**Kick-off memo: indoor delivery robot for apartment towers**

A municipal housing company is tendering for robots that take meals from the lobby to tenants' doors. Couriers may not go upstairs, and many tenants cannot easily come down. We plan 200 robots a year.

**The job**
- Carry 20 kg at 1 m/s for 10 hours. Recharge within 10 hours at night.
- Cross 15 mm lift sills and 5° ramps. Hold on a ramp without power.
- Pass 700 mm doorways and turn within a 700 mm circle. Stay under 850 mm high and 50 kg empty.
- Hold 45 litres. A bag 200 × 200 × 280 mm must go in upright. Soup stays hot for a ten-minute trip, and spills wipe out.
- Call the lift by radio.

**Safety**
- Notice people, low obstacles and open stairs. A touch on the nose must stop it at creeping speed.
- The emergency stop works without software.
- The compartment opens and shuts by itself for the right tenant. No gap that a finger enters may close with more than 50 N. Locked, it resists a 250 N pull; open, a 100 N push.
- With a dead battery, staff can still push the robot away and take the meal out.

**Fixed interfaces**
- Existing wall docks: two contacts at 85 and 120 mm above the floor, 29.4 V, 3 A.
- Mopped indoor floors, 5 to 35 °C.

**Upkeep**
The tender scores repair on site. Caretakers must be able to change a drive wheel or the battery with hand tools, without opening the compartment.

**Money**
Unit cost €6,000; all tooling together €40,000.

**Our means**
We have sheet-metal, machining, welding, painting and electronics shops. Regular suppliers cover casting, forging, moulding, plastics forming, printing, extrusion, rubber, springs, gears, plating and catalogue parts.

---

## What the brief asks in newtons

I budget 41 kg empty. A piece-by-piece estimate comes nearer 45.6 kg, or 65.6 kg with the meals; loads are worked at a round 65 kg laden, or 640 N.

- Ramp, pulling away at 0.5 m/s²: 65 × (9.81 × sin 5° + 0.5) = 88 N, or 3.6 N m on each 165 mm wheel.
- Holding on the ramp: 56 N, or 2.3 N m a wheel.
- Speed: 1 m/s is 116 rpm.
- Push on the open door: 100 N at 350 mm from the hinge is 35 N m.

## Choices that set the layout

| Question | Chosen | Rejected, and why |
|---|---|---|
| Driven axle | In the middle, castors at both ends | Near the tail, 200 mm back: the nose is then 500 mm away and sweeps a 1,000 mm circle |
| Floor contact | Wheel and nose castor on one rocker | Rigid frame: a 15 mm sill under the nose castors lifts a mid axle about 8.6 mm clear |
| Lidar | In a gap between base and body | On top, 750 mm up: it looks over a suitcase |
| Door | Side-hinged | Sliding: a 292 mm panel beside its own opening needs 584 mm of a 550 mm body |
| Large shells | Vacuum formed | Injection moulded: moulds this large would use up the €40,000 |

The robot has two storeys: a low base with drive, battery and sensors, and an insulated bay on four posts. The overall length is 584 mm over bumper and charging bars. The furthest point is 301 mm from the turning centre.

## Keeping the driven wheels on the floor

The rocker pivots 82 mm ahead of the axle. The tail castors touch 200 mm behind it, so with the mass over the axle the pivots carry 200/282 = 71%. Running forward, a nose castor touches 68 mm ahead of the pivot, which leaves the wheel 68/150 = 45% of that. About a third of the weight drives, at any payload; a fixed spring load on the wheels would not grow with the meals. The ramp start then needs a friction of about 0.43.

Two springs a side stand 82 mm from the pivot. At 5.5 N/mm they give 1.3 N m a degree and hold the nose up under braking. Rubber buffers end the travel at 6° and 7°.

One stainless shaft crosses both side frames, so a wheel's overhang bends the shaft and not the sheet. With half the laden weight on one wheel, 320 N × 69 mm = 22 N m on the 16 mm journal gives 55 MPa.

Hub motors leave the middle free for the battery. Each gives 5 N m rated and 12 N m peak, with an 8 N m spring-applied brake.

## A door meant to spare fingers

A worm gear motor turns a 32 mm crank, which works a 38 mm lever through a link. The motor's 3.5 N m would close the gap beside the hinge, 58 mm from the axis, with about 72 N. A slip hub set to 1.2 N m brings that to 1.2 × 38/32 / 0.058 = 25 N, and to 4 N at the free edge. Near its dead centre the crank multiplies the force, which squeezes the seal.

The worm holds the door without a brake. End switches feel the lever pinned to the door's shaft, so a door pushed by hand is found again. A separate arm on the shaft takes the 35 N m push.

The bolt lock holds 300 N. A 250 N pull at the free edge puts about 263 N on it. A steel bracket outside the plastic tub spreads that load.

## Seeing, touching, stopping

The lidar is sunk in the deck so that its head looks through the 27 mm gap. A depth camera looks out of the nose. Two sensors on the roof watch the floor about 750 mm ahead of the nose castors. Two under the tail and one under each flank look straight down. Without those of the flanks, a tail castor could swing over a stair's edge unseen: they sit 229 mm from the turning centre, where trailing castors run at up to 224 mm, and lead those of the tail by at least 80 mm. Turns on the spot are held to 0.2 m/s at the castors; slowed at about 0.6 m/s² by the 2 N m a wheel that turns are held to, which a wet floor still grips, these stop in 0.05 × 0.2 + 0.2²/(2 × 0.6) = 0.043 m. At a friction of 0.3, with a third of the weight braking and 50 ms to react, stopping takes 0.05 + 1/(2 × 0.3 × 0.33 × 9.81) = 0.56 m. Down a wet 5° ramp this grip, 63 N, barely beats the slope's 56 N: as it cannot tell wet from dry, it creeps down every ramp at 0.2 m/s, and the 7 N left over stop it in 0.05 × 0.2 + 0.2²/(2 × 7/65) = 0.20 m. Below a friction of about 0.27 it would not stop at all, so the stronger springs must add grip here too.

The whole skirt is the bumper. It slides 12 mm against four springs, preloaded to about 17 N in all, and presses a safety edge on the pan.

One stop contact cuts the supply of door, lock, drive relay and brakes. The other disables the wheel driver.

## Materials and processes at 200 a year

| Pieces | Material | Process and what it asks |
|---|---|---|
| Skirt, body shells, bay tubs, border, door liner | ABS | Vacuum forming: draft, round corners, routed openings |
| Drip tray | PP | Vacuum forming |
| Top cover, black plate | ABS sheet | Laser cut, flat; cover countersunk |
| Door panel | Polycarbonate | Routed; rounded leading edge |
| Pan, castor bridge, battery tray, brackets | Mild steel | Laser, folds where needed, coated |
| Deck, floor, roof, side frames | Aluminium 5052 | Laser; side frames folded; drilled, tapped or reamed where needed |
| Wheel carriers | Aluminium 6061 | Milled from bar |
| Axle caps, swan necks, lever, stop arm | Aluminium 6061 | Laser-cut plate, drilled |
| Pivot and hinge shafts | Stainless 303 | Turned, then milled or cross-drilled |
| Skirt guides, bag hooks, hinge hoods, tail pad | PA12 | Powder printed, no tool |
| Charging bars | Brass | Milled, nickel plated |

Both body shells come from one forming tool, and so do both tubs. Six forming tools cover the robot.

## Power and leads

The dock's 29.4 V suits a 25.2 V, 25 Ah lithium pack of 630 Wh. At 3 A it fills in about 8.3 hours, plus the final taper. Two copies of one control board serve base and door.

All leads to the body part at one blind-mate connector, which plugs in as the body is set down. Leads to wheels and skirt hang in loops for their travel. A small reserve battery lifts the brakes when the pack is dead. A cord under the top cover draws the lock's bolt.

Motors, castors, driver, computer, radios, sensors, lock and switches are bought.

## Building it, and taking it apart

1. Fit driver, castor bridge and running gear to the pan; close it with the deck.
2. Lower the skirt; add its guides, springs and the black plate.
3. Set on the floor with its uprights, then bay, hinge shaft and roof.
4. Fit door drive, computer and wiring, then shells, door and top cover.
5. Fit wheels and battery last, from below.

A wheel comes out after four screws and its plug, which a hand should reach once the battery is out. The battery drops on its tray after four and unplugs itself. Four bolts from below free the whole body.

## Verdict on each target

| Target | Verdict |
|---|---|
| 700 mm doorway; 700 mm circle; 850 mm high | Met as drawn: 480 wide; 602 circle; 750 high. Width and circle to be checked again with the wider stance |
| 50 kg | To be weighed; 41 to 46 kg expected, plus what the wider stance adds |
| 45 litres | Met: mean section 374 × 408, 384 deep, is about 58 litres before fittings; less about 3.6 up to the tray's rim and under 2 for the rest, over 50 |
| Bag | Met, with little to spare: the doorway is at least 200 mm wide over about 330 mm of its height, and 229 mm lie between open hinge arm and bolt |
| 20 kg, 1 m/s, 5° ramp | Motor and brake torque met; grip short on wet floors (0.43 needed to pull away, 0.3 likely); pulling away and holding to be tested there with the sill's new springs |
| 15 mm sill | Likely missed; to be tested. From rest and laden I estimate 10.5 N m a wheel and a friction of 0.84, which a smooth floor may not give. Stronger rocker springs over the axle must load the wheels more, worked out against tail lift |
| 10 hours | To be tested: at an estimated 49 W the 25 Ah pack gives 630 × 0.8 / 49 = 10.3 hours when aged, so close that the 49 W must be measured first. A 20 Ah pack, 1 kg lighter but no smaller, would last as long only when new |
| Recharge in 10 hours; docks | Contact heights met: 85 and 120 mm. The 25 Ah pack takes 25/3 = 8.3 hours, plus the taper, only if the computer sleeps: its 15 W draw 0.6 A, which makes it 25/2.4 = 10.4. Sleep on the dock must be programmed and the charge timed; docking to be tested |
| Hot soup | To be tested |
| Mopped floors, 5 to 35 °C | To be tested: heat under the top cover at 35 °C, and splashes on the bare boards over the pan, which may need a coating |
| Opens for the right tenant | Motor, lock and modem fitted; how the tenant is recognised has yet to be settled |
| Wiping out spills | Partly met: tubs and tray wipe clean, but the narrow pockets round the two hinge arms are hard to reach, and the tray must be wiped before it is tilted out. Rubber lips must close those pockets; their drag has to be tested |
| Lift call | Radio fitted; to be tested with the lifts |
| People, obstacles, stairs | To be tested; in a turn a nose castor can still swing over a stair's edge unseen |
| Nose touch | To be tested at creeping speed. On a wet floor 0.2 m/s takes 0.05 × 0.2 + 0.2²/(2 × 0.97) = 0.031 m to stop, beyond the skirt's 12 mm: it must creep slower or get a longer stroke |
| Stop without software | Met by the wiring |
| 50 N on a finger | To be tested: 25 N in mid-swing, about 32 N estimated at a 5 mm gap; more only below that |
| 250 N pull, 100 N push | Bolt rating met: 263 N, plus about 9 N from the seal, against 300 N; tub and stop to be tested |
| Dead battery | Pushing met: the reserve's 0.7 Ah gives the brakes their 0.7 A for up to an hour. The cord frees the meal, but the top cover's six screws must come out to reach the cord: it needs a flap over its ring, or the buyer's word that staff may carry a key |
| Repair on site | Battery met, with the robot raised or laid on its side; for its 45 kg or so a stand must be chosen. Wheel to be tested: its plug sits about 60 mm inside the edge of the battery's opening |
| €6,000; €40,000 tools | Not costed; both sums must be worked out before release. Formed shells, shared tools, flat laser parts and bought drives serve them |

Weak spots to mend:
- The narrow track fits under the skirt, but an empty robot tips at an estimated 80 N sideways on its top edge. Wheels, castors and skirt must spread; how far has to be worked out within the doorway and the 700 mm circle.
- Flanks, tail and body have no contact sensor, and at full speed the bumper is no substitute for lidar and camera. In turns and reverse the controller therefore holds each wheel to 2 N m, a push of 2 × 2/0.0825 = 48 N. As holding on a ramp alone takes 2.3 N m, it turns and reverses only on level floor. A test must show that this limit still turns a full robot, yet spares a trapped foot.
- In a turn on the spot one nose castor swings out beside its wheel, over floor that the flank's stair sensor, behind the wheel, has not passed. A slanting edge 180 mm from the turning centre can lie there unseen, and the castor reaches 224 mm. Each flank needs a second sensor ahead of the wheel, on a bracket, as the pan is cut away there.
- With all 20 kg at the nose, hard braking on a grippy floor can lift the tail. Driver and spring brakes must be eased, by test, until it stays down, yet still stops within 750 mm and holds on the ramp.

## It tips and slips too easily

The wider stance, the stronger rocker springs, the second stair sensor of each flank and the lips round the hinge arms are not in the model that follows, and the eased braking is not yet set; all of them hold up its release.

design.py (build123d, millimetres) builds the pieces and their assembly, and ends with product, the parts list, where each made piece names the folder of its shop programs. Its other words: bodies: what moves as one, the first standing still; joins: how the copies of a body hold; joints: a tree, each at 0 in the pose drawn; after: joints that move first; holds_by: the pair that keeps a setting, or hand, or load; loose: taken away before the rest moves; flexible: thin and springy; stops: copies that meet at the end of a range; loops: pins that close a linkage; followers: pushed along until they touch; rolls: how it runs on the floor; springs: their two ends; cables: drawn only; order: each copy with the way it comes from, and how far; show: about six seconds of the product at work; along: threaded on before the wire is fixed; bends: pressed aside as the other moves; carries: the load of its use; yearly: how many are made in a year; spec: the ratings, loads, sizes and flows of such a product; turn: leaves its place by turning; aside: pushed off its place meanwhile; drives: what moves each axis; tools: tool points with their payload. Part 1 of 4:

FILE: design.py
"""Indoor meal-delivery robot: a differential-drive base under an insulated bay with a powered door.

It travels toward -x. The door is on the -y flank; the stop button and the charging bars are on the tail.
"""
import functools
import math

from build123d import *


# ---------------------------------------------------------------- stock and holes
THIN, LIGHT, STEEL, ALU, HEAVY, THICK, SLAB = 1.52, 1.9, 2.66, 3.04, 3.42, 4.76, 9.53  # sheet gauges
ROUND_BAR, PIVOT_BAR = 15.875, 20.637
WALL, BOND = 3, 0.1  # formed ABS; glue line
DOWEL_GRIP, BEARING_GRIP = 0.03, 0.01  # their seats are reamed this much under
CLEAR = {2: 2.4, 2.5: 2.9, 3: 3.4, 4: 4.5, 5: 5.5, 6: 6.6, 8: 9}  # ISO 273 medium
PITCH = {2: 0.4, 2.5: 0.45, 3: 0.5, 4: 0.7, 5: 0.8, 6: 1, 8: 1.25}
SINK = 2.24  # ISO 10642 head over thread
CLINCH_HOLE = {4: 5.4, 6: 8.7}
WASHER_D, WASHER_BORE, WASHER_T = 17, 6.4, 3  # DIN 7349: thick enough to span a spigot's hole
UP = (Align.CENTER, Align.CENTER, Align.MIN)
DOWN = (Align.CENTER, Align.CENTER, Align.MAX)


def pair(x, y):
    return [(x, -y), (x, y)]


def four(x, y, about=(0, 0)):
    return [(about[0] + i * x, about[1] + j * y) for i in (-1, 1) for j in (-1, 1)]


def flat_places(places, x):
    """Where the point x of each place lies in plan."""
    return [((p * Pos(x, 0)).position.X, (p * Pos(x, 0)).position.Y) for p in places]


# ---------------------------------------------------------------- skin
HEIGHT, LENGTH, CORNER = 750, 550, 180
WIDTH = 480
FLAT_X, FLAT_Y = LENGTH / 2 - CORNER, WIDTH / 2 - CORNER
SKIRT_Z, SKIRT_TOP, SKIRT_DRAFT, SHOULDER = 30, 196, 3, 22
NOSE_TURN = 35  # here the skirt's corners run into a bow
NOSE_LEAD, NOSE_TUCK = 7, 12  # the nose curves in toward the shoulder; its lower edge leads the body over the whole width
NOSE_CENTRE, NOSE_R = FLAT_Y / math.tan(math.radians(NOSE_TURN)) - FLAT_X, CORNER + FLAT_Y / math.sin(math.radians(NOSE_TURN))
SKIRT_MOUTH, SKIRT_MOUTH_X = (430, 250, 45), -10
POCKET_X, POCKET_Y, POCKET_Z, POCKET_W, POCKET_R = 241, 80, 146, 50, 8
PLATE = (470, 320, 55)
PLATE_T = 2
BODY_Z, WAIST_Z, TUCK = 228, 420, 10
SHELL_DRAFT, SEAM = 3, 0.4  # the shells part on the centre plane
COVER_T, COVER_GAP, COVER_SEAL = 6, 2, 3  # a sponge strip fills the gap
SHIELD_Z, SHIELD_TOP = 290, 684
SHIELD_MIDDLE = (SHIELD_Z + SHIELD_TOP) / 2
SHIELD_SIDE = [(118, SHIELD_Z), (153, 450), (155, SHIELD_TOP)]
SHIELD_R_LOW, SHIELD_R_HIGH = 40, 68
BORDER_T, BORDER_LAP, BORDER_FOOT, BORDER_MOUTH, BORDER_CREST = 2, 14, 12, 24, 4
PANEL_Y, PANEL_T, PANEL_INSET, PANEL_BEVEL, PANEL_ROUND = -218, 3, 15, 1, 1.5
SEAL_T, SEAL_GAP, SEAL_W = 5, 3.5, 5  # semi-closed-cell EPDM foam of 2.5 kPa, free and squeezed: 14 N on the door
SEAT_Y = PANEL_Y + PANEL_T + SEAL_GAP

# on the skirt: x runs across it, y up its slope from the lower edge, z outward
SLOPE = Pos(0, 0, SKIRT_Z) * Rot(0, -SKIRT_DRAFT, 0) * Plane.YZ.location
TAIL = Pos(LENGTH / 2, 0) * SLOPE
PAD_W, PAD_LOW, PAD_HIGH, PAD_T = 92, 36, 145, 8.5
BAR_L, BAR_W, BAR_T, BAR_SEAT, BAR_SCREWS = 80, 10, 7.94, 2.5, 25
BAR_LEVELS = (55, 90)
LOUVRE_LEVELS, LOUVRE_L, LOUVRE_W = (112, 121, 130), 66, 4
TAIL_VENTS = [(x, 121) for x in (-24, 0, 24)]  # behind the louvres
POWER_AT, JACK_AT = (-55.5, 98), (-55.5, 64)
POCKET_WALL = Pos(POCKET_X, 0, POCKET_Z) * Rot(0, -SKIRT_DRAFT, 0) * Plane.YZ.location
STOP_AT, RELEASE_AT = (-POCKET_Y, 23), (POCKET_Y, 23)
BUTTON_HOLE, JACK_HOLE, VENT_HOLE = 16.5, 12.2, 20
CAMERA_Z, LENSES = 150, (-30, -10, 10, 30)
WINDOW_H, WINDOW_X, WINDOW_RUN, WINDOW_CUTTER = 30, -300, 46, 63  # the camera's window flares with the side cutter that mills it

# ---------------------------------------------------------------- base
PAN_TOP, PAN_INSET = 35, 8
PAN_Z = PAN_TOP - STEEL
DECK_TOP = SKIRT_TOP - WALL
DECK_Z = DECK_TOP - ALU
DECK = (452, 400, 130)
DECK_NOTCH = (203, 36)  # for the buttons in the pockets: from x, width
DECK_WINDOWS = [((-20, 0), (110, 140)), ((149, 0), (78, 148))]  # a hand reaches the plugs of both boards through the second
WHEEL_D, WHEEL_W, TRACK = 165, 45, 340  # 6.5 inch hub servo
AXLE_Z, AXLE_D, AXLE_FLATS, AXLE_END = WHEEL_D / 2, 16, 14, 112
NOSE_CASTOR_X, CASTOR_X, CASTOR_Y, CASTOR_H, CASTOR_D, CASTOR_W, TRAIL = -175, 175, 125, 85, 65, 22, 25
CASTOR_PLATE, CASTOR_BOLTS, CASTOR_SHEET, CASTOR_ROOM, NOSE_CASTOR_ROOM = 60, 24, 2, 122, 136
# On each side a carrier rocks with the drive wheel on one end and the nose castor on the other, so they share every load.
# Two springs centre it and hold the nose up under braking: 2.6 N m a degree in all. The wheel drops 9 and rises 10, for a sill of 15.
# The buffers end a dive at 6 degrees, before the skirt can reach the floor.
PIVOT_X, PIVOT_Z, PIVOT_D, PIVOT_FLAT, PIVOT_THREAD, ROCK = -82, 98, 16, 8.3, 18, (-6, 7)
COIL_D, COIL_WIRE, COIL_TURNS, COIL_FREE, COIL_POCKET = 19, 2.5, 16, 94, (19.5, 4)  # 5.5 N/mm, 15 of preload
COILS = (2 * PIVOT_X, 0)
CARRIER_Y, CARRIER_W, CARRIER_R, CARRIER_Z, CARRIER_TOP = 120, 36, 6, 76, 112
CARRIER_SET, CARRIER_THROAT = (CASTOR_PLATE - CARRIER_W) / 2, 8  # the castor's seat widens outward, ahead of the tyre
CARRIER_STEP = -104  # from here on its underside is the castor's seat
BUSH_FLANGE, CARRIER_PLAY, JOURNAL_PLAY = 1, 0.1, 0.04
PIVOT_SHOULDER, PIVOT_END = (CARRIER_Y + k * (CARRIER_W / 2 + BUSH_FLANGE + CARRIER_PLAY) for k in (-1, 1))
NOSE_CASTORS, TAIL_CASTORS = pair(NOSE_CASTOR_X, CARRIER_Y + CARRIER_SET), pair(CASTOR_X, CASTOR_Y)
CASTORS = NOSE_CASTORS + TAIL_CASTORS
SEAT_W, SEAT_DEEP = AXLE_D + 0.2, AXLE_Z + AXLE_FLATS / 2 - CARRIER_Z
CAP_L, CAP_W, CAP_BOLTS = 56, 26, (18, 7)
CAP_Y, CAP_TOP, CAP_SCREWS = CARRIER_Y + (CARRIER_W - CAP_W) / 2, AXLE_Z - AXLE_FLATS / 2, four(*CAP_BOLTS)
BUFFER_L, BUFFER_D, BUFFER_PIN, BUFFER_ARM = 20, 19, 12, 55
BUFFERS = [(PIVOT_X + math.copysign(BUFFER_ARM, a), PIVOT_Z + (CARRIER_TOP - PIVOT_Z + BUFFER_D / 2 + BUFFER_ARM * math.sin(abs(a))) / math.cos(a)) for a in map(math.radians, ROCK)]
WEB_OUT = PIVOT_SHOULDER - 0.5
FRAME_L, FRAME_OUT, FRAME_BOLT, LEAD_WINDOW = 380, 125, 115, (30, 44, 8)
FRAME_STEPS = [(164, 55), (210, 100)]  # its length below each height
FRAME_LINE = [(FRAME_OUT, PAN_TOP + ALU / 2), (WEB_OUT - ALU / 2, PAN_TOP + ALU / 2), (WEB_OUT - ALU / 2, DECK_Z - ALU / 2), (FRAME_OUT, DECK_Z - ALU / 2)]
FRAME_FEET, FRAME_HEADS = [(x, FRAME_BOLT) for x in (-65, 65)], [(k * PIVOT_X, FRAME_BOLT) for k in range(-2, 3)]
COIL_Z, COIL_TOP = CARRIER_TOP - COIL_POCKET[1], DECK_Z - ALU  # each spring stands in a pocket, and reaches up over a nut of the side frame
PIVOT_SEAT = WEB_OUT - ALU - 0.2
# the pan is open beside the side frames, so that a wheel and its cap drop out: tail end and inner edge of each opening
CAP_WAY, WHEEL_WAYS, PAN_HORN = (34, 110), [(44, FRAME_OUT), (85, 143)], 100
BRIDGE_IN, BRIDGE_OUT, BRIDGE_FOOT, BRIDGE_BOLT, BRIDGE_W, BRIDGE_TONGUE, BRIDGE_LIP_Z = 111, 224, 26, 17, 320, 110, 62
BRIDGE_TOP = CASTOR_H + HEAVY
BRIDGE_LINE = [(BRIDGE_IN - BRIDGE_FOOT, PAN_TOP + HEAVY / 2), (BRIDGE_IN, PAN_TOP + HEAVY / 2), (BRIDGE_IN, CASTOR_H + HEAVY / 2),
               (BRIDGE_OUT, CASTOR_H + HEAVY / 2), (BRIDGE_OUT, PAN_TOP + HEAVY / 2), (BRIDGE_OUT + BRIDGE_FOOT, PAN_TOP + HEAVY / 2)]
BRIDGE_FEET = pair(BRIDGE_IN - BRIDGE_BOLT, 140) + pair(BRIDGE_IN - BRIDGE_BOLT, 45) + pair(BRIDGE_OUT + BRIDGE_BOLT, 40)
CASTOR_SCREWS = [p for c in CASTORS for p in four(CASTOR_BOLTS, CASTOR_BOLTS, c)]
BRIDGE_CASTORS = CASTOR_SCREWS[8:]
BRIDGE_MIDDLE = 166
POST_X, POST_Y = 175, 86
NOSE_POSTS, TAIL_POSTS = pair(-POST_X, POST_Y), pair(POST_X, POST_Y)
POSTS = NOSE_POSTS + TAIL_POSTS
STANDOFF_L, SPIGOT_D, SPIGOT_L, SPIGOT_HOLE = DECK_Z - BRIDGE_TOP, 8.5, 2.5, 8.7
BATTERY, BATTERY_X = (126, 140, 126), 17  # it drops out through the pan on its tray, and so unplugs itself
BATTERY_PLUG, BATTERY_PLUG_AT, SOCKET_EARS = (10, 22, 14), (44, -45), 22
TRAY_W, TRAY_WING, TRAY_LIP, STRAP_W, STRAP_Y, STRAP_END = 200, 116, 25, 50, 71, 93
BATTERY_Z = PAN_Z
BATTERY_TOP = BATTERY_Z + BATTERY[2]
TRAY_X, TRAY_Z, TRAY_HOLES = BATTERY[0] / 2 + 1.5 * THIN, PAN_Z - THIN, four(46, 87)
TRAY_LINE = [(-TRAY_X, PAN_TOP + TRAY_LIP), (-TRAY_X, TRAY_Z + THIN / 2), (TRAY_X, TRAY_Z + THIN / 2), (TRAY_X, PAN_TOP + TRAY_LIP)]
STRAP_LOW, STRAP_HIGH = BATTERY_Z + THIN / 2, BATTERY_TOP + SEAL_GAP + THIN / 2
STRAP_LINE = [(-STRAP_END, STRAP_LOW), (-STRAP_Y, STRAP_LOW), (-STRAP_Y, STRAP_HIGH), (STRAP_Y, STRAP_HIGH), (STRAP_Y, STRAP_LOW), (STRAP_END, STRAP_LOW)]
STRAP_HOLES = pair(0, 84)
TRAY_SCREWS, STRAP_SCREWS = ([(BATTERY_X + x, y) for x, y in places] for places in (TRAY_HOLES, STRAP_HOLES))
SOCKET_AT = (BATTERY_X + BATTERY_PLUG_AT[0], BATTERY_PLUG_AT[1])
SOCKET_SCREWS = [(SOCKET_AT[0], SOCKET_AT[1] + k * SOCKET_EARS) for k in (-1, 1)]
RESERVE, RESERVE_EARS = (110, 48, 23), [(-62, 0), (62, 0)]  # lifts the brakes for half an hour when the pack is dead
RESERVE_PLACE = Pos(BRIDGE_IN - HEAVY / 2, 0, 71) * Rot(0, 0, 180) * Plane.YZ.location
DRIVER, DRIVER_BODY, DRIVER_EARS, DRIVER_X = (150, 97), (128, 90, 31), (70, 35), -160
DRIVER_SCREWS = four(*DRIVER_EARS, (DRIVER_X, 0))
PILLAR, BOARD_T, BOARD_RIM = 10, 1.6, 4
POWER_BOARD, POWER_BOARD_AT = (100, 84), (BRIDGE_MIDDLE, -34)
CONTROL_BOARD, BASE_BOARD_AT = (100, 64), (BRIDGE_MIDDLE, 44)
# first pad of each upright, keyed socket, in its board's coordinates
POWER_PORTS = {"battery": (-42, -10), "drive": (-42, 10), "bars": (-34, -35), "jack": (-14, -35), "switch": (12, -6), "release": (15, -24), "stop": (12, -13),
               "wheels": (-31, 36), "watch": (-17, 36), "base": (43, 10), "door": (1.2, 37), "reserve": (43, -8)}
CONTROL_PORTS = {"supply": (43, -21), "bus": (10, 13.7), "motor": (-43, 20), "lock": (-44, 8), "link": (-44, -4), "watch": (-29, -27)}
CONTROL_INPUTS = [(x, 27) for x in (-36, -21, -6, 9, 24)]


def board_holes(size, about=(0, 0)):
    return four(size[0] / 2 - BOARD_RIM, size[1] / 2 - BOARD_RIM, about)


BASE_PILLARS = board_holes(POWER_BOARD, POWER_BOARD_AT) + board_holes(CONTROL_BOARD, BASE_BOARD_AT)
# The two drop sensors of the tail look straight down, 100 ahead of its castors; it reverses only to dock, at 0.2 m/s.
# One at each flank leads the tail's castors by at least 80 in a turn; the nose's still need their own.
DROP_EARS, DROP_WINDOW = 14, 10
PAN_SENSORS = [Pos(x, y, PAN_TOP) * Rot(0, 0, 90) for x, y in pair(248, 85) + pair(100, 206)]  # tail, flanks
# The whole skirt is the bumper: it lies on the deck, slides aft under the black plate against four springs, and presses the strip.
# The guides are higher than the unformed sheet is thick, so the plate cannot clamp the skirt however little its top thins.
# Their lips hold it down, with 0.5 of play, on lands that are routed to thickness.
BUMP, SKIRT_SHEET, SKIRT_SCREWS = 12, 5, four(130, 143)
LAND_T, LAND_W, GUIDE_LIP = WALL - 0.5, 4.5, 3.5
GUIDE_ENDS, GUIDE_W, GUIDE_H, GUIDE_R, GUIDE_PLAY = (-12, 7), 20, SKIRT_SHEET + 1, 2, 0.4
GUIDE_L = GUIDE_ENDS[1] - GUIDE_ENDS[0]
GUIDE_TOE, GUIDE_PIN, TONGUE = (4, 8, 2.5), (5.4, 7), (4, 2.5)  # the toe keys it in the deck; a spring goes over its pin and the skirt's tongue
SPRING_D, SPRING_WIRE, SPRING_COILS, SPRING_FREE, SPRING_L = 7, 0.6, 9, 31.5, 24  # 0.56 N/mm: 17 N in all hold the skirt forward
SPRING_SEAT, SPRING_BED, SPRING_Z, SLOT_R = GUIDE_ENDS[0] - SPRING_L, 11, DECK_TOP + WALL / 2, 1.6
PLATE_Z = DECK_TOP + GUIDE_H
BUMPER_GAP, BUMPER_DEEP, BUMPER_LAP, BUMPER_Z, BUMPER_H, BUMPER_REACH = 2.5, 20, 4, PAN_Z - 1.5, 10, 90
PAN_NOSE = WALL + BUMPER_GAP + BUMPER_DEEP
LIDAR_AT, LIDAR_Z, LIDAR, LIDAR_BASE, LIDAR_H = (-150, 0), DECK_Z - PILLAR, 56, 23, 41  # sunk in the deck: its whole head looks through the gap
LIDAR_SCREWS, HANGER_SCREWS = four(21.5, 21.5, LIDAR_AT), four(40, 21, LIDAR_AT)
CAMERA, CAMERA_BACK, CAMERA_SCREWS, HANGER_W, HANGER_END = (25, 90, 25), -249, 22.5, 60, -101
HANGER_LINE = [(CAMERA_BACK + LIGHT / 2, CAMERA_Z - 14), (CAMERA_BACK + LIGHT / 2, LIDAR_Z - LIGHT / 2), (HANGER_END, LIDAR_Z - LIGHT / 2)]
LIDAR_LEAD_HOLE = 20
# All leads between base and body part at one blind-mate connector, which plugs itself in as the body is set down.
RISER, RISER_BODY, RISER_FLANGE, RISER_EARS, RISER_TAIL, RISER_FLOAT = (208, 22), (14, 32), (18, 58, 5), pair(0, 24), 10, 1
RISER_SOCKET_H, RISER_NOSE = 26, (8, 26, 10)
RISER_SCREWS = [(RISER[0] + x, RISER[1] + y) for x, y in RISER_EARS]

# ---------------------------------------------------------------- body
FLOOR_Z, FLOOR_INSET, ROOF_INSET, COVER_PILLAR = 236, 14, 6, 40
FLOOR_TOP = FLOOR_Z + THICK
ROOF_TOP = HEIGHT - COVER_T - COVER_PILLAR
ROOF_Z = ROOF_TOP - THICK
UPRIGHT, UPRIGHTS, UPRIGHT_L = 20, four(228, 95), ROOF_Z - FLOOR_TOP
FLOOR_WINDOWS, FLOOR_WINDOW = [(x, y) for x in (-90, 0, 90) for y in (-145, -62, 38, 121)], (66, 56, 12)
TUB_W, TUB_H, TUB_DEEP, TUB_CORNER, TUB_EDGE, TUB_DRAFT, TUB_FLANGE = 390, 424, 195, 35, 10, 3, 17
BAY_Y, BAY_Z = SEAT_Y + BORDER_T + SEAL_GAP + TUB_DEEP, (FLOOR_TOP + ROOF_Z) / 2
FRONT_TUB, REAR_TUB = Pos(0, BAY_Y, BAY_Z) * Rot(90, 0, 0), Pos(0, BAY_Y, BAY_Z) * Rot(-90, 0, 0)
FOAM_T, FLOOR_FOAM_T, FOAM_L, FOAM_W, FOAM_FROM, HINGE_FOAM_W = 15, 25, 300, 150, 20, 125
BACK_FOAM = (340, 370, 25)
CLEAT_X, CLEAT_W, CLEAT_LEVELS, CLEAT_FLOOR, CLEAT_ROOF = 208.5, 22, (62, 82), 15, 26
CLEAT_LINE = [(THICK / 2, 92), (THICK / 2, THICK / 2), (34, THICK / 2)]
FLANGE_X = TUB_W / 2 + TUB_FLANGE / 2
FLANGE_SCREWS = [p for h in CLEAT_LEVELS for p in four(FLANGE_X, UPRIGHT_L / 2 - h)]
CLEATS = [Pos(0, BAY_Y, BAY_Z) * Rot(over, 0, 0) * Rot(0, 0, turn) * Pos(CLEAT_X, -WALL, -UPRIGHT_L / 2) * Rot(0, 0, -90) for over in (0, 180) for turn in (0, 180)]
HOOKS, HOOK_SCREWS, HOOK_W, HOOK_REACH = [(-45, -150), (45, -150)], 12, 16, 34  # on the rear tub's back wall
# one flat tray fills the floor from wall to wall; tilted up about its hinge-side rim, it passes the doorway
DRIP, DRIP_DEEP, DRIP_WALL, DRIP_EDGE, DRIP_DRAFT, DRIP_LIFT, DRIP_TILT = (360, 366, 24), 20, 2, 10, 10, 11, 57
DRIP_FEET, DRIP_FOOT_R = (90, 120), 18  # their pitch
# places on the inside of the shells: x points outward from the outer face
SHELL_PLACES = [Rot(0, 0, turn) * place for turn in (0, 180) for place in (
    Pos(-FLAT_X, -FLAT_Y) * Rot(0, 0, 180 + SHELL_DRAFT) * Pos(CORNER, -21),
    Pos(0, -WIDTH / 2) * Rot(0, 0, -90),
    Pos(FLAT_X, -FLAT_Y) * Rot(0, 0, -SHELL_DRAFT) * Pos(CORNER, 21))]
LUG_W, LUG_H, LUG_SCREW, FOOT_PIN, DOWEL = 30, 28, -15, -26, 5
LUG_X = -WALL - BOND - LIGHT / 2
LUG_LINE = [(LUG_X, LUG_H), (LUG_X, LIGHT / 2), (LUG_SCREW - 7, LIGHT / 2)]


def tuck(z):
    """How far the body is drawn in at this height."""
    return TUCK * (max(WAIST_Z - z, 0) / (WAIST_Z - BODY_Z)) ** 2


FOOT_LINE = [(LUG_X - tuck(FLOOR_TOP + LUG_H), LUG_H), (LUG_X - tuck(FLOOR_TOP + LIGHT / 2), LIGHT / 2), (FOOT_PIN - 8, LIGHT / 2)]

# ---------------------------------------------------------------- door
# Worm gear motor, slip hub, crank, link, lever, cross pins, shaft, swan necks, door. The hub slips at 1.2 N m, under the motor's 3.5.
# On the door that is 1.5 N m in the swing: 4 N at its free edge and about 30 in the gap beside the hinge. Only near its dead centre
# does the crank give 4 N m, for the seal, which asks 2.9. The door board measures the motor's current and reverses on a finger;
# with the power cut, 5 N at the free edge slip the hub and open the gap.
# The end switches feel the lever, which is pinned to the door, so a door that was pushed is found again. They trip 5 degrees early:
# opening, the motor stops there; shutting, it creeps on until the lock reports. A hand's 100 N on the open door ends on the stop arm.
HINGE, DOOR_SWING = (204, -174), 100
CARRIER_INSET, DOOR_BACK = 27, PANEL_Y + PANEL_T + ALU
LINER_INSET, LINER_T, LINER_DRAFT, LINER_CORNER, LINER_EDGE, LINER_FOAM, LINER_BEAD = 38, 1.5, 5, 10, 4, 5.5, 0.3
NECK_LEVELS, NECK_IN, NECK_OUT, NECK_HUB, NECK_BORE = (460, 595), 86, 100, 13, 16
NECK_FOOT, NECK_FOOT_T, NECK_STUDS, NECK_STUD_HOLE = -137, 11, (-127, -110), CLEAR[4]
NECK_SLOT = (66, 174, 12.7)  # in the front tub: from and to along its depth, width
HOOD_ROOM, HOOD_WALL, HOOD_PLAY = 2.5, 2, 0.3
DOOR_STUDS = [(HINGE[0] + x, z) for z in NECK_LEVELS for x in NECK_STUDS]
JOURNAL, TOP_JOURNAL, END_PLAY, FLAT_DEEP, FLAT_L, SHAFT_CONE, NECK_LEAD_IN = 8, 10, 0.3, 1, 12, 2, 1
CROSS_PIN, CROSS_PIN_L = 5, 24  # ISO 8752
LEVER_NOSE, PIN_HOLE = 8, 4.1
SLIP_D, SLIP_L, SLIP_SEAT, SLIP_FLANGE, SLIP_SCREW, SLIP_Z = 30, 31, 21, 10.5, 4.5, ROOF_TOP + 2
CRANK_Z = SLIP_Z + SLIP_FLANGE
PIN_Z = CRANK_Z + STEEL
LINK_Z, LEVER_Z = PIN_Z + BUSH_FLANGE, PIN_Z - SLAB
SHAFT_Z = FLOOR_Z
SHAFT_L, SHAFT_LOW = PIN_Z + 3 - SHAFT_Z, FLOOR_TOP + BUSH_FLANGE - SHAFT_Z
SHAFT_HIGH = ROOF_Z - BUSH_FLANGE - END_PLAY - SHAFT_Z
STOP_ARM, STOP_ARM_SHUT, STOP_ARM_Z, DOOR_STOP_HEAD = 50, 50, SHAFT_Z + SHAFT_HIGH - 1 - SLAB, 10
DOOR_STOP = tuple(Vector(*HINGE) + (Vector(STOP_ARM, 0) + Vector(LEVER_NOSE + DOOR_STOP_HEAD / 2, 0).rotate(Axis.Z, 80)).rotate(Axis.Z, STOP_ARM_SHUT + DOOR_SWING))[:2]
CROSS_PIN_LEVELS = (*NECK_LEVELS, STOP_ARM_Z + SLAB / 2, LEVER_Z + SLAB / 2)
LEVER, LEVER_SHUT, CRANK, LINK, LINK_W, LINK_BOW = 38, 104, 32, 123, 12, 26  # the dead centres lie 2 degrees beyond the seal and 13 beyond the stop
MOTOR_AT, GEARBOX_MIDDLE = (238, -56), -11
MOTOR_HOLES = four(24, 15, (GEARBOX_MIDDLE, 0))
MOTOR_SCREWS = [(MOTOR_AT[0] + y, MOTOR_AT[1] - x) for x, y in MOTOR_HOLES]
CRANK_BEARING, CRANK_BEARING_Z = (16, 5), ROOF_Z + 1.2  # 688: it takes the link's 300 N off the gearbox
LEVER_PIN = Vector(*HINGE) + Vector(LEVER, 0).rotate(Axis.Z, LEVER_SHUT)
_span = LEVER_PIN - Vector(*MOTOR_AT)
CRANK_SHUT = math.degrees(math.atan2(_span.Y, _span.X) - math.acos((CRANK**2 + _span.length**2 - LINK**2) / (2 * CRANK * _span.length)))
CRANK_PIN = Vector(*MOTOR_AT) + Vector(CRANK, 0).rotate(Axis.Z, CRANK_SHUT)
LINK_ANGLE = math.degrees(math.atan2((LEVER_PIN - CRANK_PIN).Y, (LEVER_PIN - CRANK_PIN).X))
MICROSWITCH_LEVER_L = 27.8  # body length
MICROSWITCH_LEVER_H = 15.9  # body height
MICROSWITCH_LEVER_T = 10.3  # body thickness
MICROSWITCH_LEVER_HOLE = 3.1  # mounting holes
MICROSWITCH_LEVER_HX = 22.2  # holes' distance along the body
MICROSWITCH_LEVER_HY = 10.3  # holes' distance across the body
MICROSWITCH_LEVER_PLUNGER = 6.3  # plunger's place along the body, from its middle
MICROSWITCH_LEVER_FREE = 10.75  # plunger's top above the body's middle, free
MICROSWITCH_LEVER_TAB = 4.8  # width of the push-on terminals
MICROSWITCH_LEVER_TAB_T = 0.5  # terminals' thickness
MICROSWITCH_LEVER_TAB_L = 8  # terminals' length
MICROSWITCH_LEVER_HINGE = -11.5  # lever's hinge along the body, from its middle
MICROSWITCH_LEVER_TILT = 6.89  # lever's slope when free
MICROSWITCH_LEVER_LEVER = 25  # lever's length from its hinge to its tip or to the roller's axis
MICROSWITCH_LEVER_ROLLER = 4.8  # roller's diameter, 0 for a plain lever
SWITCH_T, SWITCH_PIVOT = MICROSWITCH_LEVER_T, (MICROSWITCH_LEVER_HINGE, MICROSWITCH_LEVER_H / 2 + 0.25)
SWITCH_HOLES = [(k * MICROSWITCH_LEVER_HX / 2, -k * MICROSWITCH_LEVER_HY / 2) for k in (-1, 1)]
COMMON_TAB, OPEN_TAB = (-9, -MICROSWITCH_LEVER_H / 2 - MICROSWITCH_LEVER_TAB_L), (MICROSWITCH_LEVER_L / 2 + MICROSWITCH_LEVER_TAB_L, -1.5)
BLADE_PRESS, BLADE_SWING, ROLLER_UP = 6, 6.8, 3.6  # it trips at 3.4 degrees: 1.1 mm of overtravel
ROLLER_PRESSED = Vector(*SWITCH_PIVOT) + Vector(MICROSWITCH_LEVER_LEVER, ROLLER_UP).rotate(Axis.Z, MICROSWITCH_LEVER_TILT - BLADE_PRESS)
SWITCH_PLATE, SWITCH_PLATE_AT, SWITCH_SLOTS, SWITCH_SHIFT = (41, 32, 3), (-4, -6), [(-19, -4), (8, -15)], 4  # its slots set each switch
# the middle of each switch; the one for the shut door lies on its other side
SWITCHES = [Pos(*HINGE, ROOF_TOP + ALU + SWITCH_T / 2) * Rot(0, 0, LEVER_SHUT + swing) * Pos(LEVER + LEVER_NOSE + MICROSWITCH_LEVER_ROLLER / 2, 0) * Rot(0, 0, 90) * Rot(0, over, 0)
            * Pos(-ROLLER_PRESSED) for swing, over in ((0, 180), (DOOR_SWING, 0))]
SWITCH_SCREWS, PLATE_SCREWS = ([p for place in SWITCHES for x, y in spots for p in flat_places([place * Pos(0, y)], x)] for spots in (SWITCH_HOLES, SWITCH_SLOTS))
LOCK_X, LOCK_Z, LOCK, LOCK_EARS, LOCK_STROKE = -134, 520, (41, 26, 28), 19, 8
LOCK_Y = BAY_Y - TUB_DEEP + WALL
BOLT, BOLT_OFF, BOLT_OUT, LOCK_LEAD_UP = 10, 14, 9, 10
LOCK_SCREWS = [(LOCK_X - 26, LOCK_Z + k * LOCK_EARS) for k in (-1, 1)]
# A steel bracket outside the tub takes a pull on the locked door. Its short leg backs the lock and ends beside the seal;
# its long leg lies under the foam, bonded to the side wall with elastic polyurethane.
BRACKET_W, BRACKET_TIP, BRACKET_BOND, BRACKET_SLOT = 110, -144, 0.5, 22
BRACKET_LEG = [(deep * math.tan(math.radians(TUB_DRAFT)) - (TUB_W + STEEL) / 2 - BRACKET_BOND, BAY_Y - deep) for deep in (TUB_DEEP + STEEL / 2, FOAM_FROM)]
BRACKET_LINE = [(BRACKET_TIP, BRACKET_LEG[0][1]), *BRACKET_LEG]
# The bolt holds the seal squeezed: the strike's window has 0.2 of play on the holding side, and its room on the other.
# The strike's nuts lie open on the inside of the door; each shim taken from under it draws the door 0.3 tighter.
STRIKE_X, STRIKE_W, STRIKE_PLAY, STRIKE_ROOM = LOCK_X + 4 + HEAVY / 2, 30, 0.2, 1.5
SHIM, SHIM_T, SHIMS = (20, STRIKE_W, 2), 0.3, 4
STRIKE_SEAT, STRIKE_AT, STRIKE_HOLES = DOOR_BACK + SHIMS * SHIM_T, (-110, LOCK_Z), pair(0, 8)
STRIKE_LINE = [(STRIKE_X, LOCK_Y + BOLT_OFF + 13), (STRIKE_X, STRIKE_SEAT + HEAVY / 2), (STRIKE_AT[0] + SHIM[0] / 2, STRIKE_SEAT + HEAVY / 2)]
STRIKE_STUDS = [(STRIKE_AT[0] + x, STRIKE_AT[1] + z) for x, z in STRIKE_HOLES]
LINER_BAYS = [(-92, LOCK_Z, 52)] + [(58, z, 40) for z in NECK_LEVELS]  # for strike and swan necks: inner end, height, width

# ---------------------------------------------------------------- under the top cover
COMPUTER, COMPUTER_AT = (130, 110, 35), (-30, -50)
COMPUTER_SCREWS = four(55, 61, COMPUTER_AT)
RADIO, RADIO_EARS, RADIOS = (60, 40, 15), 35, [Pos(-60, 110, ROOF_TOP), Pos(30, 110, ROOF_TOP)]
RADIO_SCREWS = flat_places(RADIOS, -RADIO_EARS) + flat_places(RADIOS, RADIO_EARS)
DOOR_BOARD_AT = (102, -52)
ROOF_PILLARS = board_holes(CONTROL_BOARD, DOOR_BOARD_AT)
# fan and speaker stand behind slots in the far flank, out of the way of spills; z points out of the shell's inner face
FAN_PLACE, SPEAKER_SEAT = (Pos(x, WIDTH / 2 - WALL, 711) * Rot(-90, 0, 0) for x in (-55, 55))
FAN, FAN_T, FAN_HOLES = 60, 15, four(25, 25)
SPEAKER, SPEAKER_GAP, SPEAKER_HOLES = 52, 3, four(21, 21)
GRILLE, GRILLE_W, ROOF_NOTCH = [(-18, 30), (-9, 46), (0, 50), (9, 46), (18, 30)], 4, (66, 82, 8)
COVER_SCREWS = four(110, 205) + [(-180, 0), (180, 0)]
COVER_PROPS = four(240, 120) + four(115, 105) + [(-255, 0), (255, 0), (0, 40)]  # the cover only lies on these
ROOF_RISER, ROOF_LEADS = (216, 58), [(250, 72), (-215, -150)]
GROMMET, SMALL_GROMMET = (30, 24), (20, 15)  # hole and bore: each lead passes with its plug on
# The two drop sensors of the nose stand on the roof and look down through it and the shells. They meet the floor 750 ahead of the
# castors. Loaded, and with 50 ms to react, it stops from 1 m/s in 330 on a dry floor and in 550 on a wet one (friction 0.3).
EYE_TURN, EYE_DIP, EYE_UP, EYE_W, EYE_LEG, EYE_FOOT = 17, 45, 18, 40, 28, 24
EYE_BRACKETS = [Pos(x, y, ROOF_TOP) * Rot(0, 0, 180 - math.copysign(EYE_TURN, y)) for x, y in pair(-216, 70)]
EYE_LINE = [(-EYE_FOOT, THIN / 2), (0, THIN / 2), (EYE_LEG * math.sin(math.radians(EYE_DIP)), THIN / 2 + EYE_LEG * math.cos(math.radians(EYE_DIP)))]
EYE = Pos(0, 0, THIN / 2) * Rot(0, EYE_DIP, 0) * Pos(-THIN / 2, 0, EYE_UP) * Rot(0, -90, 0) * Rot(0, 0, 90)
EYE_HOLES, EYE_SLOT, EYE_SLOT_X = pair(-16, 12), (26, 14), 28
EYE_SCREWS = [p for bracket in EYE_BRACKETS for x, y in EYE_HOLES for p in flat_places([bracket * Pos(0, y)], x)]
EYE_HOLE, EYE_HOLE_TURN, EYE_HOLE_Z = 22, 8.7, 672
# in the door shell, and in the far shell as it is formed; z points outward
EYE_PORTS = [Pos(k * FLAT_X, -FLAT_Y, EYE_HOLE_Z) * Rot(0, 0, k * (90 - EYE_HOLE_TURN) - 90) * Pos(CORNER, 0) * Plane.YZ.location for k in (-1, 1)]
DROP_SENSORS = [bracket * EYE for bracket in EYE_BRACKETS] + PAN_SENSORS
RING, RING_AT = (24, 20, 2.8), (-170, -175)  # of the lock's release cord
ROOF_WINDOWS = [(COMPUTER_AT, (90, 90)), ((0, -170), (150, 60)), ((0, 162), (150, 40)), ((170, 130), (70, 90)), ((-155, 60), (50, 80))]

# tapped holes of the plates, by thread
BRIDGE_TAPS = {3: BASE_PILLARS}
FLOOR_TAPS = {4: flat_places(CLEATS[:2], CLEAT_FLOOR)}
ROOF_TAPS = {3: ROOF_PILLARS + PLATE_SCREWS + RADIO_SCREWS, 4: COVER_SCREWS + COVER_PROPS + COMPUTER_SCREWS + EYE_SCREWS + flat_places(SHELL_PLACES, LUG_SCREW), 6: [DOOR_STOP]}


# ================================================================ shared features
def holes(d, places, on=Location()):
    with Locations(on), Locations(*places):
        Cylinder(d / 2, 2 * LENGTH, mode=Mode.SUBTRACT)


def tap_drill(d, deep):
    """Diameter and depth of the hole under a blind thread."""
    return d - PITCH[d], deep + 2 * PITCH[d]


def blind_thread(d, deep):
    """A blind tapped hole along +z at the current places."""
    core, drilled = tap_drill(d, deep)
    Cylinder(d / 2, deep, align=UP, mode=Mode.SUBTRACT)
    Cylinder(core / 2, drilled, align=UP, mode=Mode.SUBTRACT)


def taps(table):
    for d, places in table.items():
        holes(d, places)


def wall_holes(d, places, on):
    """Holes through the near wall only."""
    with Locations(on), Locations(*places):
        Cylinder(d / 2, 4 * WALL, mode=Mode.SUBTRACT)


def plan(inset):
    return RectangleRounded(LENGTH - 2 * inset, WIDTH - 2 * inset, CORNER - inset)


def bowed_plan(inset, lead=NOSE_LEAD):
    """The base in plan: the body's outline, its nose set forward and bowed."""
    r, nose, tail, flank = CORNER - inset, -FLAT_X - lead, LENGTH / 2 - inset, WIDTH / 2 - inset
    turn = Vector(nose, FLAT_Y) + Vector(-r, 0).rotate(Axis.Z, -NOSE_TURN)
    with BuildSketch() as outline:
        with BuildLine():
            ThreePointArc(turn, (NOSE_CENTRE - NOSE_R + inset - lead, 0), (turn.X, -turn.Y))
            for side in (-1, 1):
                RadiusArc((turn.X, side * turn.Y), (nose, side * flank), side * r)
                Line((nose, side * flank), (FLAT_X, side * flank))
                RadiusArc((FLAT_X, side * flank), (tail, side * FLAT_Y), side * r)
            Line(*pair(tail, FLAT_Y))
        make_face()
    return outline.sketch


def both_sides(places):
    """The left side's places are the right side's, turned half round."""
    return [(k * x, k * y) for k in (-1, 1) for x, y in places]


def strip(line, t, plane):
    """The section of bent sheet along its middle line; the inside radius is one thickness."""
    with BuildSketch(plane) as section:
        with BuildLine():
            FilletPolyline(*line, radius=1.5 * t)
        trace(line_width=t)
    return section.sketch


@functools.cache
def shield(inset):
    """The door's outline in x and z."""
    with BuildSketch() as outline:
        with BuildLine():
            for side in (-1, 1):
                ThreePointArc(*[(side * x, z) for x, z in SHIELD_SIDE])
            for x, z in SHIELD_SIDE[::2]:
                Line((-x, z), (x, z))
        make_face()
        fillet(outline.vertices().group_by(Axis.Y)[-1], SHIELD_R_HIGH)
        fillet(outline.vertices().group_by(Axis.Y)[0], SHIELD_R_LOW)
        if inset:
            offset(amount=-inset)
    return outline.sketch


def door_plane(y):
    """Sketch plane in x and z at this y; its normal points out of the door."""
    return Plane.XZ.offset(-y)


# ================================================================ skin
@functools.cache
def skirt_form(inset, below=0):
    draft, high = math.tan(math.radians(SKIRT_DRAFT)), SKIRT_TOP - SKIRT_Z
    levels = [k * (high - inset + below) / 2 - below for k in range(3)]
    with BuildPart() as form:
        loft([Pos(0, 0, SKIRT_Z + up) * bowed_plan(inset + up * draft, NOSE_LEAD - NOSE_TUCK * (up / high) ** 2) for up in levels])
        fillet(form.edges().group_by(Axis.Z)[-1], SHOULDER - inset)
        with BuildPart(mode=Mode.PRIVATE) as pocket:
            with BuildSketch(Plane.XY.offset(POCKET_Z - inset)):
                grow = inset * math.tan(math.radians(45 - SKIRT_DRAFT / 2))
                with Locations((POCKET_X + 40, 0)):
                    RectangleRounded(80 + 2 * grow, POCKET_W + 2 * grow, POCKET_R + grow)
            extrude(amount=70, taper=-SKIRT_DRAFT)
            fillet(pocket.edges().group_by(Axis.Z)[0], POCKET_R - 3 + inset)
        with Locations(*pair(0, POCKET_Y)):
            add(pocket.part, mode=Mode.SUBTRACT)
        fillet(form.edges(Select.NEW), 1.5 * WALL - inset)
    return form.part


SKIRT_HOLES = [(TAIL, CLEAR[3], [p for y in BAR_LEVELS for p in ((-BAR_SCREWS, y), (BAR_SCREWS, y))]), (TAIL, VENT_HOLE, TAIL_VENTS), (TAIL, BUTTON_HOLE, [POWER_AT]),
               (TAIL, JACK_HOLE, [JACK_AT]), (POCKET_WALL, BUTTON_HOLE, [STOP_AT, RELEASE_AT])]


def skirt_mouth():
    with BuildSketch() as mouth:
        with Locations((SKIRT_MOUTH_X, 0)):
            RectangleRounded(*SKIRT_MOUTH)
        with Locations(RISER):
            RectangleRounded(RISER_FLANGE[0] + 6, RISER_FLANGE[1] + 6, 5)
    return mouth.sketch


def skirt_slots():
    """Each ends the stroke both ways on its guide, and runs on as the bed of a spring, with a flat seat and a tongue."""
    forward = (Align.MIN, Align.CENTER)
    with BuildSketch() as slot:
        with Locations((GUIDE_ENDS[0] - BUMP, 0)):
            Rectangle(GUIDE_L + BUMP, GUIDE_W + 2 * GUIDE_PLAY, align=forward)
        with Locations((SPRING_SEAT, 0)):
            Rectangle(SPRING_L, SPRING_BED, align=forward)
            Rectangle(*TONGUE, align=forward, mode=Mode.SUBTRACT)
        flanks = slot.vertices().group_by(Axis.Y)
        fillet(slot.vertices().group_by(Axis.X)[0] + flanks[0] + flanks[-1], SLOT_R)
    with BuildSketch() as slots, Locations(*SKIRT_SCREWS):
        add(slot.sketch)
    return slots.sketch


def skirt_lands():
    with BuildSketch() as lands, Locations(*SKIRT_SCREWS), Locations(((sum(GUIDE_ENDS) - BUMP) / 2, 0)):
        RectangleRounded(GUIDE_L + BUMP + 2 * LAND_W, GUIDE_W + 2 * LAND_W, LAND_W)
    return lands.sketch


def make_skirt():
    with BuildPart() as skirt:
        add(skirt_form(0))
        add(skirt_form(WALL, 15), mode=Mode.SUBTRACT)
        extrude(Pos(0, 0, SKIRT_TOP) * (skirt_mouth() + skirt_slots()), amount=2 * WALL, both=True, mode=Mode.SUBTRACT)
        extrude(Pos(0, 0, DECK_TOP + LAND_T) * skirt_lands(), amount=WALL, mode=Mode.SUBTRACT)
        with BuildSketch(Plane.XY.offset(CAMERA_Z)), Locations((WINDOW_X, 0)):
            SlotCenterToCenter(WINDOW_RUN, WINDOW_CUTTER, rotation=90)
        extrude(amount=WINDOW_H / 2, both=True, mode=Mode.SUBTRACT)
        for face, d, places in SKIRT_HOLES:
            wall_holes(d, places, face)
    return skirt.part


def make_skirt_guide():
    with BuildPart() as guide:
        for z, width in ((0, GUIDE_W), (WALL, GUIDE_W + 2 * GUIDE_LIP)):
            with BuildSketch(Plane.XY.offset(z)), Locations((sum(GUIDE_ENDS) / 2, 0)):
                RectangleRounded(GUIDE_L, width, GUIDE_R)
            extrude(amount=GUIDE_H - z)
        with Locations((GUIDE_ENDS[0], 0)):
            Box(*GUIDE_TOE, align=(Align.MIN, Align.CENTER, Align.MAX))
            with Locations((0, 0, SPRING_Z - DECK_TOP)):
                Cylinder(GUIDE_PIN[0] / 2, GUIDE_PIN[1], rotation=(0, -90, 0), align=UP)
        chamfer(guide.faces().sort_by(Axis.X)[0].edges(), 1)
        Hole(CLEAR[4] / 2)
    return guide.part


def riser_window(room):
    with Locations(RISER):
        RectangleRounded(RISER_BODY[0] + 2 * room, RISER_BODY[1] + 2 * room, 2, mode=Mode.SUBTRACT)


def make_black_plate():
    with BuildPart() as plate:
        with BuildSketch():
            RectangleRounded(*PLATE)
            with Locations(LIDAR_AT):
                RectangleRounded(LIDAR + 2, LIDAR + 2, 6, mode=Mode.SUBTRACT)
            riser_window(1)
        extrude(amount=PLATE_T)
        holes(ROUND_BAR + 1.6, POSTS)
        holes(CLEAR[4], SKIRT_SCREWS)
    return plate.part


def make_tail_pad():
    with BuildPart() as pad:
        with BuildSketch():
            with Locations((0, (PAD_LOW + PAD_HIGH) / 2)):
                RectangleRounded(PAD_W, PAD_HIGH - PAD_LOW, 9)
        extrude(amount=PAD_T)
        chamfer(pad.edges().group_by(Axis.Z)[-1], 4)
        with BuildSketch(Plane.XY.offset(BAR_SEAT)):
            with Locations(*[(0, y) for y in BAR_LEVELS]):
                SlotOverall(BAR_L + 0.6, BAR_W + 0.6)
        extrude(amount=PAD_T, mode=Mode.SUBTRACT)
        with BuildSketch():
            with Locations(*[(0, y) for y in LOUVRE_LEVELS]):
                SlotOverall(LOUVRE_L, LOUVRE_W)
        extrude(amount=PAD_T, mode=Mode.SUBTRACT)
        holes(CLEAR[3], SKIRT_HOLES[0][2])
    return pad.part


BAR_THREAD = 5.3


def make_charging_bar():
    with BuildPart() as bar:
        with BuildSketch():
            SlotOverall(BAR_L, BAR_W)
        extrude(amount=BAR_T)
        with Locations((-BAR_SCREWS, 0), (BAR_SCREWS, 0)):
            blind_thread(3, BAR_THREAD)
    return bar.part


def half_plan(inset, reach):
    """The door-side half of the body in plan, as far as y = reach."""
    r, slope = CORNER - inset, math.radians(SHELL_DRAFT)
    bend = (FLAT_X + r * math.cos(slope), -FLAT_Y - r * math.sin(slope))
    end = (bend[0] + (reach - bend[1]) * math.tan(slope), reach)
    with BuildSketch() as half:
        with BuildLine():
            Line((-FLAT_X, -FLAT_Y - r), (FLAT_X, -FLAT_Y - r))
            RadiusArc((FLAT_X, -FLAT_Y - r), bend, -r)
            Polyline(bend, end, (-end[0], reach), (-bend[0], bend[1]))
            RadiusArc((-bend[0], bend[1]), (-FLAT_X, -FLAT_Y - r), -r)
        make_face()
    return half.sketch


@functools.cache
def body_form(inset, reach, past=0):
    """Half of the body as a solid, running past its upper and lower edge if asked."""
    levels = [BODY_Z - past + k * (WAIST_Z - BODY_Z + past) / 4 for k in range(5)]
    with BuildPart() as form:
        loft([Pos(0, 0, z) * half_plan(inset + tuck(z), reach) for z in levels])
        extrude(form.faces().sort_by(Axis.Z)[-1], amount=HEIGHT + past - WAIST_Z)
    return form.part


@functools.cache
def half_shell():
    with BuildPart() as shell:
        add(body_form(0, -SEAM / 2))
        add(body_form(WALL, 15, 40), mode=Mode.SUBTRACT)
    return shell.part


# on the far shell as it is formed, half a turn from its place
GRILLES = [(Rot(0, 0, 180) * place, d, screws) for place, d, screws in ((FAN_PLACE, CLEAR[4], FAN_HOLES), (SPEAKER_SEAT, CLEAR[3], SPEAKER_HOLES))]


def grille():
    with BuildSketch() as slots:
        for y, length in GRILLE:
            with Locations((0, y)):
                SlotOverall(length, GRILLE_W)
    return slots.sketch


def make_far_shell():
    with BuildPart() as shell:
        add(half_shell())
        for place, d, screws in GRILLES:
            extrude(place * grille(), amount=2 * WALL, both=True, mode=Mode.SUBTRACT)
            wall_holes(d, screws, place)
        wall_holes(EYE_HOLE, [(0, 0)], EYE_PORTS[1])
    return shell.part


def make_door_shell():
    with BuildPart() as shell:
        add(half_shell())
        extrude(door_plane(SEAT_Y) * shield(0), amount=40, mode=Mode.SUBTRACT)
        wall_holes(EYE_HOLE, [(0, 0)], EYE_PORTS[0])
    return shell.part


def cover_plan(inset):
    with BuildSketch() as outline:
        add(half_plan(inset, 0))
        mirror(about=Plane.XZ)
    return outline.sketch


def make_top_cover():
    with BuildPart() as cover:
        extrude(cover_plan(WALL + COVER_GAP), amount=COVER_T, dir=(0, 0, 1))
        with Locations(*[(x, y, COVER_T) for x, y in COVER_SCREWS]):
            CounterSinkHole(CLEAR[4] / 2, SINK * 2, counter_sink_angle=90)
    return cover.part


def make_cover_seal():
    with BuildPart() as seal:
        extrude(cover_plan(WALL + COVER_GAP - COVER_SEAL) - cover_plan(WALL + COVER_GAP), amount=COVER_T, dir=(0, 0, 1))
    return seal.part


@functools.cache
def border_form(depth):
    """What lies behind the border's face, or at this depth under it: the shell's inside with a sloping well."""
    with BuildPart() as form:
        add(body_form(WALL + BOND + depth, 0))
        with BuildPart(mode=Mode.PRIVATE) as well:
            loft([door_plane(SEAT_Y + depth) * shield(BORDER_FOOT - 0.6 * depth), door_plane(SEAT_Y + depth - 30) * shield(-4 - 0.6 * depth)])
        add(well.part, mode=Mode.SUBTRACT)
        fillet(form.edges(Select.NEW), BORDER_CREST - depth)
    return form.part


def make_border():
    with BuildPart() as border:
        extrude(door_plane(SEAT_Y + 10) * (shield(-BORDER_LAP) - shield(BORDER_MOUTH)), amount=50)
        add(border_form(0), mode=Mode.INTERSECT)
        add(border_form(BORDER_T), mode=Mode.SUBTRACT)
    return border.part


def make_door_panel():
    with BuildPart() as panel:
        extrude(shield(PANEL_INSET), amount=PANEL_T, dir=(0, 0, 1))
        chamfer(panel.edges().group_by(Axis.Z)[-1], PANEL_BEVEL)
        fillet(panel.edges().group_by(Axis.Z)[0], PANEL_ROUND)  # the edge that leads as it shuts
    return panel.part

# ================================================================ chassis
def make_pan():
    with BuildPart() as pan:
        with BuildSketch():
            plan(PAN_INSET)
            split(bisect_by=Plane.YZ)
            add(bowed_plan(PAN_NOSE))
            for x, y in [*WHEEL_WAYS, (NOSE_CASTOR_X, PAN_HORN)]:
                with Locations(*pair(x - LENGTH / 2, y + WIDTH / 4)):
                    RectangleRounded(LENGTH, WIDTH / 2, 6, mode=Mode.SUBTRACT)
            with Locations(*pair(0, CAP_WAY[1] + CAP_W / 2)):
                RectangleRounded(2 * CAP_WAY[0], CAP_W, 6, mode=Mode.SUBTRACT)
            with Locations((BATTERY_X, 0)):
                RectangleRounded(BATTERY[0] + 8, BATTERY[1] + 6, 3, mode=Mode.SUBTRACT)
                RectangleRounded(STRAP_W + 4, 2 * STRAP_END + 4, 3, mode=Mode.SUBTRACT)
        extrude(amount=STEEL)
        holes(NOSE_CASTOR_ROOM, NOSE_CASTORS)
        holes(CASTOR_ROOM, TAIL_CASTORS)
        holes(CLEAR[6], BRIDGE_FEET + both_sides(FRAME_FEET))
        holes(CLINCH_HOLE[6], TRAY_SCREWS)
        holes(CLINCH_HOLE[4], DRIVER_SCREWS)
        holes(DROP_WINDOW, flat_places(PAN_SENSORS, 0))
        holes(CLEAR[2.5], flat_places(PAN_SENSORS, -DROP_EARS) + flat_places(PAN_SENSORS, DROP_EARS))
    return pan.part


def make_side_frame():
    """A channel between pan and deck that holds the pivot shaft, the springs and the buffers; one serves both sides."""
    with BuildPart() as frame:
        extrude(strip(FRAME_LINE, ALU, Plane.YZ), amount=FRAME_L / 2, both=True)
        with BuildSketch(Plane.XZ):
            for length, z in FRAME_STEPS:  # the bridge's foot and the castors lie under its arms
                with Locations(*[(k * (length + FRAME_L) / 2, 0) for k in (-1, 1)]):
                    RectangleRounded(FRAME_L, 2 * z, 10)
            with Locations((0, AXLE_Z)):
                RectangleRounded(*LEAD_WINDOW)
            with Locations((PIVOT_X, PIVOT_Z), (-PIVOT_X, PIVOT_Z)):  # the flat keeps the shaft from turning
                Circle(PIVOT_BAR / 2 + 0.1)
                with Locations((0, PIVOT_FLAT)):
                    Rectangle(PIVOT_BAR, PIVOT_BAR, align=(Align.CENTER, Align.MIN), mode=Mode.SUBTRACT)
        extrude(amount=-WIDTH, mode=Mode.SUBTRACT)
        with BuildSketch(), Locations((0, CAP_WAY[1] + CAP_W / 2)):
            RectangleRounded(2 * CAP_WAY[0], CAP_W, 6)
        extrude(amount=AXLE_Z, mode=Mode.SUBTRACT)
        holes(CLINCH_HOLE[6], [(k * x, z) for k in (-1, 1) for x, z in BUFFERS], Plane.XZ.location)
        wall_holes(CLINCH_HOLE[6], FRAME_FEET, Pos(0, 0, PAN_TOP))
        wall_holes(CLINCH_HOLE[6], FRAME_HEADS, Pos(0, 0, DECK_Z))
    return frame.part


def make_bridge():
    with BuildPart() as bridge:
        extrude(strip(BRIDGE_LINE, HEAVY, Plane.XZ), amount=BRIDGE_W / 2, both=True)
        with BuildSketch():  # over the castors the outer leg is only a stiffening lip
            with Locations(*pair(BRIDGE_OUT - HEAVY, BRIDGE_TONGUE / 2 + BRIDGE_W / 2)):
                Rectangle(2 * BRIDGE_FOOT, BRIDGE_W, align=(Align.MIN, Align.CENTER))
        extrude(amount=BRIDGE_LIP_Z, mode=Mode.SUBTRACT)
        holes(CLINCH_HOLE[6], BRIDGE_FEET + BRIDGE_CASTORS)
        holes(SPIGOT_HOLE, TAIL_POSTS)
        taps(BRIDGE_TAPS)
        wall_holes(4, RESERVE_EARS, RESERVE_PLACE)
    return bridge.part


def make_deck():
    with BuildPart() as deck:
        with BuildSketch():
            RectangleRounded(*DECK)
            with Locations(*pair(DECK_NOTCH[0], POCKET_Y)):
                RectangleRounded(80, DECK_NOTCH[1], 8, align=(Align.MIN, Align.CENTER), mode=Mode.SUBTRACT)
            for at, size in [*DECK_WINDOWS, (LIDAR_AT, (LIDAR + 2, LIDAR + 2))]:
                with Locations(at):
                    RectangleRounded(*size, 6, mode=Mode.SUBTRACT)
            with Locations(*SKIRT_SCREWS), Locations((GUIDE_ENDS[0] + GUIDE_TOE[0] + 0.2, 0)):  # for a guide's toe and its spring
                RectangleRounded(GUIDE_TOE[0] + SPRING_L + 2, GUIDE_TOE[1] + 0.4, 0.5, align=(Align.MAX, Align.CENTER), mode=Mode.SUBTRACT)
            riser_window(0.5)
        extrude(amount=ALU)
        holes(SPIGOT_HOLE, TAIL_POSTS)
        holes(CLEAR[6], NOSE_POSTS + both_sides(FRAME_HEADS))
        holes(CLEAR[4], HANGER_SCREWS + RISER_SCREWS + SOCKET_SCREWS)
        holes(CLINCH_HOLE[4], SKIRT_SCREWS)
    return deck.part


def make_battery_tray():
    with BuildPart() as tray:
        extrude(strip(TRAY_LINE, THIN, Plane.XZ), amount=TRAY_W / 2, both=True)
        with BuildSketch():  # only its two wings lie under the pan
            with Locations(*four(TRAY_WING / 2 + TRAY_W / 2, BATTERY[1] / 2 + TRAY_W / 2)):
                Rectangle(TRAY_W, TRAY_W)
        extrude(amount=BATTERY_TOP, mode=Mode.SUBTRACT)
        holes(CLEAR[6], STRAP_HOLES + TRAY_HOLES)
    return tray.part


def make_battery_strap():
    with BuildPart() as strap:
        extrude(strip(STRAP_LINE, THIN, Plane.YZ), amount=STRAP_W / 2, both=True)
        holes(CLINCH_HOLE[6], STRAP_HOLES)
    return strap.part


def foam(length, width, radius, t):
    with BuildPart() as pad:
        with BuildSketch():
            RectangleRounded(length, width, radius)
        extrude(amount=t)
    return pad.part


def make_battery_pad():
    return foam(STRAP_W - 4, BATTERY[1] - 20, 3, SEAL_T)


def make_camera_hanger():
    """It carries the lidar too."""
    with BuildPart() as hanger:
        extrude(strip(HANGER_LINE, LIGHT, Plane.XZ), amount=HANGER_W / 2, both=True)
        holes(CLINCH_HOLE[4], HANGER_SCREWS)
        holes(CLEAR[2.5], LIDAR_SCREWS)
        holes(LIDAR_LEAD_HOLE, [LIDAR_AT])
        holes(CLEAR[3], [(-CAMERA_SCREWS, CAMERA_Z), (CAMERA_SCREWS, CAMERA_Z)], Plane.YZ.location)
    return hanger.part


def make_sensor_bracket():
    with BuildPart() as bracket:
        extrude(strip(EYE_LINE, THIN, Plane.XZ), amount=EYE_W / 2, both=True)
        wall_holes(CLEAR[4], EYE_HOLES, Location())
        wall_holes(DROP_WINDOW, [(0, 0)], EYE)
        wall_holes(CLEAR[2.5], [(-DROP_EARS, 0), (DROP_EARS, 0)], EYE)
    return bracket.part


EDGE = 0.5  # lead-in chamfer


def rod(d, length, thread=0, deep=0, bore=0):
    """A turned post along z, tapped at both ends or bored through."""
    with BuildPart() as post:
        Cylinder(d / 2, length, align=UP)
        chamfer(post.edges().filter_by(GeomType.CIRCLE), EDGE)
        if thread:
            with Locations(Pos(0, 0, 0), Pos(0, 0, length) * Rot(180, 0, 0)):
                blind_thread(thread, deep)
        if bore:
            Hole(bore / 2)
    return post.part


POST_THREAD, GAP_POST_L = 15, FLOOR_Z - DECK_TOP


def make_standoff():
    """Its spigots keep it between bridge and deck while the body's bolts are out."""
    with BuildPart() as standoff:
        Cylinder(SPIGOT_D / 2, STANDOFF_L + 2 * SPIGOT_L, align=UP)
        chamfer(standoff.edges().filter_by(GeomType.CIRCLE), EDGE)
        with Locations((0, 0, SPIGOT_L)):
            add(rod(ROUND_BAR, STANDOFF_L))
        Hole(CLEAR[6] / 2)
    return standoff.part


def make_gap_post():
    return rod(ROUND_BAR, GAP_POST_L, 6, POST_THREAD)
